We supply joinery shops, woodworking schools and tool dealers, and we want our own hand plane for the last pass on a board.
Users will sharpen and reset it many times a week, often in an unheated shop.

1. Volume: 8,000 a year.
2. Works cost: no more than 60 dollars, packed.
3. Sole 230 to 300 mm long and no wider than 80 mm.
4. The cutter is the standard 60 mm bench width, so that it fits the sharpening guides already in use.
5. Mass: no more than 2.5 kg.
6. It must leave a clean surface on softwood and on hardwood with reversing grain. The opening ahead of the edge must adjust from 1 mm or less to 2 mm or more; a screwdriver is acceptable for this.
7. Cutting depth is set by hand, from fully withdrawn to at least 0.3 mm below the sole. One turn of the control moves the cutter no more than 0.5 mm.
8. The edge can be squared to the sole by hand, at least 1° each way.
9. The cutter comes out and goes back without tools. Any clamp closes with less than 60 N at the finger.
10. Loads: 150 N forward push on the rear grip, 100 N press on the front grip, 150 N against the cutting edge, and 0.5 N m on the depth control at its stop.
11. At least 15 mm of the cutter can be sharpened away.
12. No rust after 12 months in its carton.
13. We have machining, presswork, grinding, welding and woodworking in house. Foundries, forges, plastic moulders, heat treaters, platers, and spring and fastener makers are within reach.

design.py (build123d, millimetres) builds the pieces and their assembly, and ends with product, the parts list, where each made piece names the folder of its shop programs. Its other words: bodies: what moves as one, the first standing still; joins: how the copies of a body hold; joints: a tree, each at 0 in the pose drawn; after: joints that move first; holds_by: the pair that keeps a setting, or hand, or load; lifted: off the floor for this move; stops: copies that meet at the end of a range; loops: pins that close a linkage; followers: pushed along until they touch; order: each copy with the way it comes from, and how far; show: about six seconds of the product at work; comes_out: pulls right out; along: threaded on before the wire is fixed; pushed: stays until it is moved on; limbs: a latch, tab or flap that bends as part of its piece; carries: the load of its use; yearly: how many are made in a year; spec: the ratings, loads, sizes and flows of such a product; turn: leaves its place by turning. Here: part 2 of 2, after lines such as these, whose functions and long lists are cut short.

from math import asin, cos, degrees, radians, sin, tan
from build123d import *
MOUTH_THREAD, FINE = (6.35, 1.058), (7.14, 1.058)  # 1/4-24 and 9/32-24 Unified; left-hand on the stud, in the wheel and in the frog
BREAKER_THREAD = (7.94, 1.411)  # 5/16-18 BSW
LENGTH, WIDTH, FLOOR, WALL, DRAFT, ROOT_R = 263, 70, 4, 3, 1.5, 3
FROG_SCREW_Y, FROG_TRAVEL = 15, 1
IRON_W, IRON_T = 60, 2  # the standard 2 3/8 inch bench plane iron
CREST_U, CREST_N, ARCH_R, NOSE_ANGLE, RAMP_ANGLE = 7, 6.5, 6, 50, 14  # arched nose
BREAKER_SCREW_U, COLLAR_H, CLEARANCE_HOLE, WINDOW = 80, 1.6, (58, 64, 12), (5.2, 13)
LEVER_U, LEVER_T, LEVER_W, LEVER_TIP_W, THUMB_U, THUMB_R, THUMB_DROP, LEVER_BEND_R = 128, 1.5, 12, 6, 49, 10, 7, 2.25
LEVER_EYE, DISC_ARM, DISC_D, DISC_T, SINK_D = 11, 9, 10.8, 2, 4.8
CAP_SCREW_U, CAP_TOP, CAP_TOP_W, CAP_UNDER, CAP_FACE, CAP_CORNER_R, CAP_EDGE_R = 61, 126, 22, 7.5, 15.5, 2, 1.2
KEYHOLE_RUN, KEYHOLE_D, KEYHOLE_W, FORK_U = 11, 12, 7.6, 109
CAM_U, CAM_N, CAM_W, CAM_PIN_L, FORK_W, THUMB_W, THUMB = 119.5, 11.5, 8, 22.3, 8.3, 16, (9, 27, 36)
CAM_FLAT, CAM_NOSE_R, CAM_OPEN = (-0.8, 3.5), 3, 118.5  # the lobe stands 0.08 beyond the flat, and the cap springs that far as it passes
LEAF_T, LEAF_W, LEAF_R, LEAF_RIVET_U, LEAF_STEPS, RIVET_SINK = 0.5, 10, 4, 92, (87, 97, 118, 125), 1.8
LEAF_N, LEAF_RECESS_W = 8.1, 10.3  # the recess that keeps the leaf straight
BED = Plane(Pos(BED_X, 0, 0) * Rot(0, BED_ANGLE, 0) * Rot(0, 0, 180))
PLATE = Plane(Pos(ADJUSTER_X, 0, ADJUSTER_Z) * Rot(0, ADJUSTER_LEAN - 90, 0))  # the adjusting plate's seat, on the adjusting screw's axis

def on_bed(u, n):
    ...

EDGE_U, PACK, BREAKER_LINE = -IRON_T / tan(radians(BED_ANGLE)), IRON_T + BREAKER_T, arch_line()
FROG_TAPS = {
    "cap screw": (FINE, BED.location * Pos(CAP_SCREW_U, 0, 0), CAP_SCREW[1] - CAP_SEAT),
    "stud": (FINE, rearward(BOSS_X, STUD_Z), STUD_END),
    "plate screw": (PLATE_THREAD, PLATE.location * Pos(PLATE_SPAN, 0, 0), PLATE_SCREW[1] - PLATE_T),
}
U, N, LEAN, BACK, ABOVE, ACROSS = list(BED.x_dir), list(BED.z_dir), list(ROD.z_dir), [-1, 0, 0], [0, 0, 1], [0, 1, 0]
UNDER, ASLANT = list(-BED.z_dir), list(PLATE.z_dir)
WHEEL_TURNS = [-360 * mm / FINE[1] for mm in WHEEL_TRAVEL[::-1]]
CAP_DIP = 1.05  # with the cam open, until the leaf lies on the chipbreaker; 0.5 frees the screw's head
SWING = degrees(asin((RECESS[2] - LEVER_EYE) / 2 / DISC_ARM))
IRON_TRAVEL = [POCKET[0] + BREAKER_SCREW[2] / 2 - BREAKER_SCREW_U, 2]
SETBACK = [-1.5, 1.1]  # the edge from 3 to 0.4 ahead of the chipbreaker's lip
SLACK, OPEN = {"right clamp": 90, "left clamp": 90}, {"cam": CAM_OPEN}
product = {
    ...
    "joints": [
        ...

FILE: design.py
        {"name": "lateral", "type": "hinge", "on": "frog", "moves": "lever", "at": list(on_bed(LEVER_U, 0)), "axis": N,
         "range": [-SWING, SWING], "holds_by": ["Lateral lever-1", "Frog-1"], "lifted": True},
        {"name": "breaker clamp", "type": "screw", "on": "breaker", "moves": "breaker screw", "at": list(on_bed(BREAKER_SCREW_U, 0)), "axis": UNDER,
         "pitch": BREAKER_THREAD[1], "range": [0, 90], "after": OPEN},

        # The setback is made with the pair out of the plane, and the iron's slot allows 22 more for sharpening
        {"name": "setback", "type": "slide", "on": "breaker", "moves": "blade", "at": list(on_bed(BREAKER_SCREW_U, 0)), "axis": U,
         "range": SETBACK, "after": OPEN | {"breaker clamp": 90}, "holds_by": ["Chipbreaker screw-1", "Iron-1"], "lifted": True},
        # At 0 the cap screw is a twelfth of a turn past firm contact and pulls with about 550 N; the cap then bows 0.08 but is drawn straight
        {"name": "tension", "type": "screw", "on": "frog", "moves": "cap screw", "at": list(on_bed(CAP_SCREW_U, 0)), "axis": N, "pitch": FINE[1],
         "range": [0, 360 * FROG_TAPS["cap screw"][2] / FINE[1]], "after": OPEN, "comes_out": True},
        # With the cam open, the cap dips about its nose, leaves the screw's head and slides up to the wide end of the keyhole.
        {"name": "cap", "type": "turn-slide", "on": "frog", "moves": "cap", "at": list(on_bed(CREST_U, CREST_N)), "axis": U, "about": list(BED.y_dir),
         "range": {"slide": [0, KEYHOLE_RUN], "turn": [0, CAP_DIP]}, "after": OPEN | {"cap.turn": 0.5}, "comes_out": True},
        {"name": "cam", "type": "hinge", "on": "cap", "moves": "cam", "at": list(on_bed(CAM_U, CAM_N)), "axis": ACROSS, "range": [0, CAM_OPEN], "holds_by": ["Cam lever-1", "leaf"]},
    ],
    "followers": [
        {"joint": "frog", "between": ["Adjusting plate-1", "Adjusting screw-1"], "pushed": True},
        {"joint": "yoke", "between": ["Yoke-1", "Depth wheel-1"], "pushed": True},
        {"joint": "iron.slide", "between": ["Chipbreaker-1", "Yoke-1"], "pushed": True},
        {"joint": "leaf", "between": ["leaf", "Cam lever-1"], "toward": 1},
    ],
    "loops": [{"between": ["blade", "lever"], "type": "slot", "at": list(on_bed(LEVER_U - DISC_ARM, 1)), "axis": N, "along": U}],
    "limbs": [{"name": "leaf", "of": "Leaf spring-1", "box": [[LEAF_STEPS[1], -LEAF_W, 0], [CAP_TOP + 1, LEAF_W, CAP_FACE]],
               "at": list(on_bed(LEAF_STEPS[1], LEAF_N)), "axis": ACROSS, "range": [-1, 7]}],
    "stops": [
        {"joint": "cam", "at": CAM_OPEN, "between": ["Cam lever-1", "Lever cap-1"]},
        {"joint": "depth", "at": WHEEL_TURNS[0], "between": ["Depth wheel-1", "Frog-1"]},
        {"joint": "iron.slide", "at": IRON_TRAVEL[0], "between": ["Chipbreaker screw-1", "Frog-1"]},
        *[{"joint": "lateral", "at": end, "between": ["Lateral lever-1", "Frog-1"]} for end in (-SWING, SWING)],
        *[{"joint": "frog", "at": end, "between": ["Frog-1", "Frog screw-1"]} for end in (-FROG_TRAVEL, FROG_TRAVEL)],
    ],

    "order": [
        {"put": ["Body-1"]},
        {"put": ["Adjusting screw-1"], "from": ASLANT, "travel": 20},
        {"put": ["Tote rod-1"], "from": LEAN, "travel": 20},
        {"put": ["Knob rod-1"], "from": ABOVE, "travel": 20},
        {"put": ["Tote-1"], "from": LEAN, "travel": 120},
        {"put": ["Knob-1"], "from": ABOVE, "travel": 70},
        {"put": ["Barrel nut-1"], "from": LEAN, "travel": 25},
        {"put": ["Barrel nut-2", "Toe screw-1"], "from": ABOVE, "travel": 25},
        {"group": "frog", "steps": [
            {"put": ["Frog-1"]},
            {"group": "lever", "steps": [
                {"put": ["Lateral lever-1"]},
                {"put": ["Lateral disc-1"], "from": N, "travel": 10},
                {"put": ["Disc rivet-1"], "from": N, "travel": 10}]},
            {"put": ["@lever"], "from": N, "travel": 20},
            {"put": ["Lever rivet-1"], "from": N, "travel": 15},
            {"put": ["Adjusting plate-1"], "from": ASLANT, "travel": 20},
            {"put": ["Plate screw-1"], "from": ASLANT, "travel": 20},
            {"put": ["Yoke-1"], "from": UNDER, "travel": 30},
            {"put": ["Yoke pin-1"], "from": ACROSS, "travel": 40},
            {"put": ["Depth wheel-1"], "from": [0, 0, -1], "travel": 40},
            # The stud is driven by its slot through the wheel into the frog, where thread-locking compound holds it.
            {"put": ["Depth stud-1"], "from": BACK, "travel": 40}]},
        {"put": ["@frog"], "from": list(PLATE.x_dir), "travel": 80},
        {"put": ["Washer-1", "Washer-2"], "from": ABOVE, "travel": 40},
        {"put": ["Frog screw-1", "Frog screw-2"], "from": ABOVE, "travel": 40},
        {"group": "blade", "steps": [
            {"put": ["Iron-1"]},
            {"put": ["Chipbreaker-1"], "from": N, "travel": 10},
            {"put": ["Chipbreaker screw-1"], "from": UNDER, "travel": 10}]},
        {"put": ["@blade"], "turn": {"at": list(on_bed(EDGE_U, IRON_T)), "axis": ACROSS, "angle": 20}, "from": ABOVE, "travel": 60},
        {"group": "cap", "steps": [
            {"put": ["Lever cap-1"]},
            {"put": ["Leaf spring-1"], "from": UNDER, "travel": 10},
            {"put": ["Spring rivet-1"], "from": N, "travel": 15},
            {"put": ["Cam lever-1"], "from": N, "travel": 20},
            {"put": ["Cam pin-1"], "from": ACROSS, "travel": 30}]},
        # The cap is laid on a keyhole's length up the bed, where its nose clears the cross rib, and slides down.
        {"put": ["@cap"], "path": [list(BED.x_dir * KEYHOLE_RUN), list(BED.z_dir * 30)]},
        {"put": ["Cap screw-1"], "from": N, "travel": 30},
    ],
    "show": [
        {"move": {"cam": CAM_OPEN}, "seconds": 0.7},
        {"move": {"cam": 0}, "seconds": 0.7},
        {"move": {"depth": -1800}, "seconds": 1.5},
        {"move": {"depth": 300}, "seconds": 1.5},
        {"move": {"lateral": 15}, "seconds": 0.5},
        {"move": {"lateral": -15}, "seconds": 0.8},
        {"move": {"lateral": 0}, "seconds": 0.5},
    ],
    "carries": [{"on": ["Knob-1"], "newtons": 100}],
    "spec": {"size": [LENGTH, WIDTH, None], "grams": 2000, "loads": [
        {"on": "Tote-1", "newtons": 150, "way": [1, 0, 0], "at": [30, 0, 80]},
        {"on": "Iron-1", "newtons": 150, "way": BACK, "at": list(on_bed(EDGE_U, IRON_T))},
        {"joint": "depth", "newton_metres": 0.5},
        {"joint": "cam", "newtons": 60}]},
}
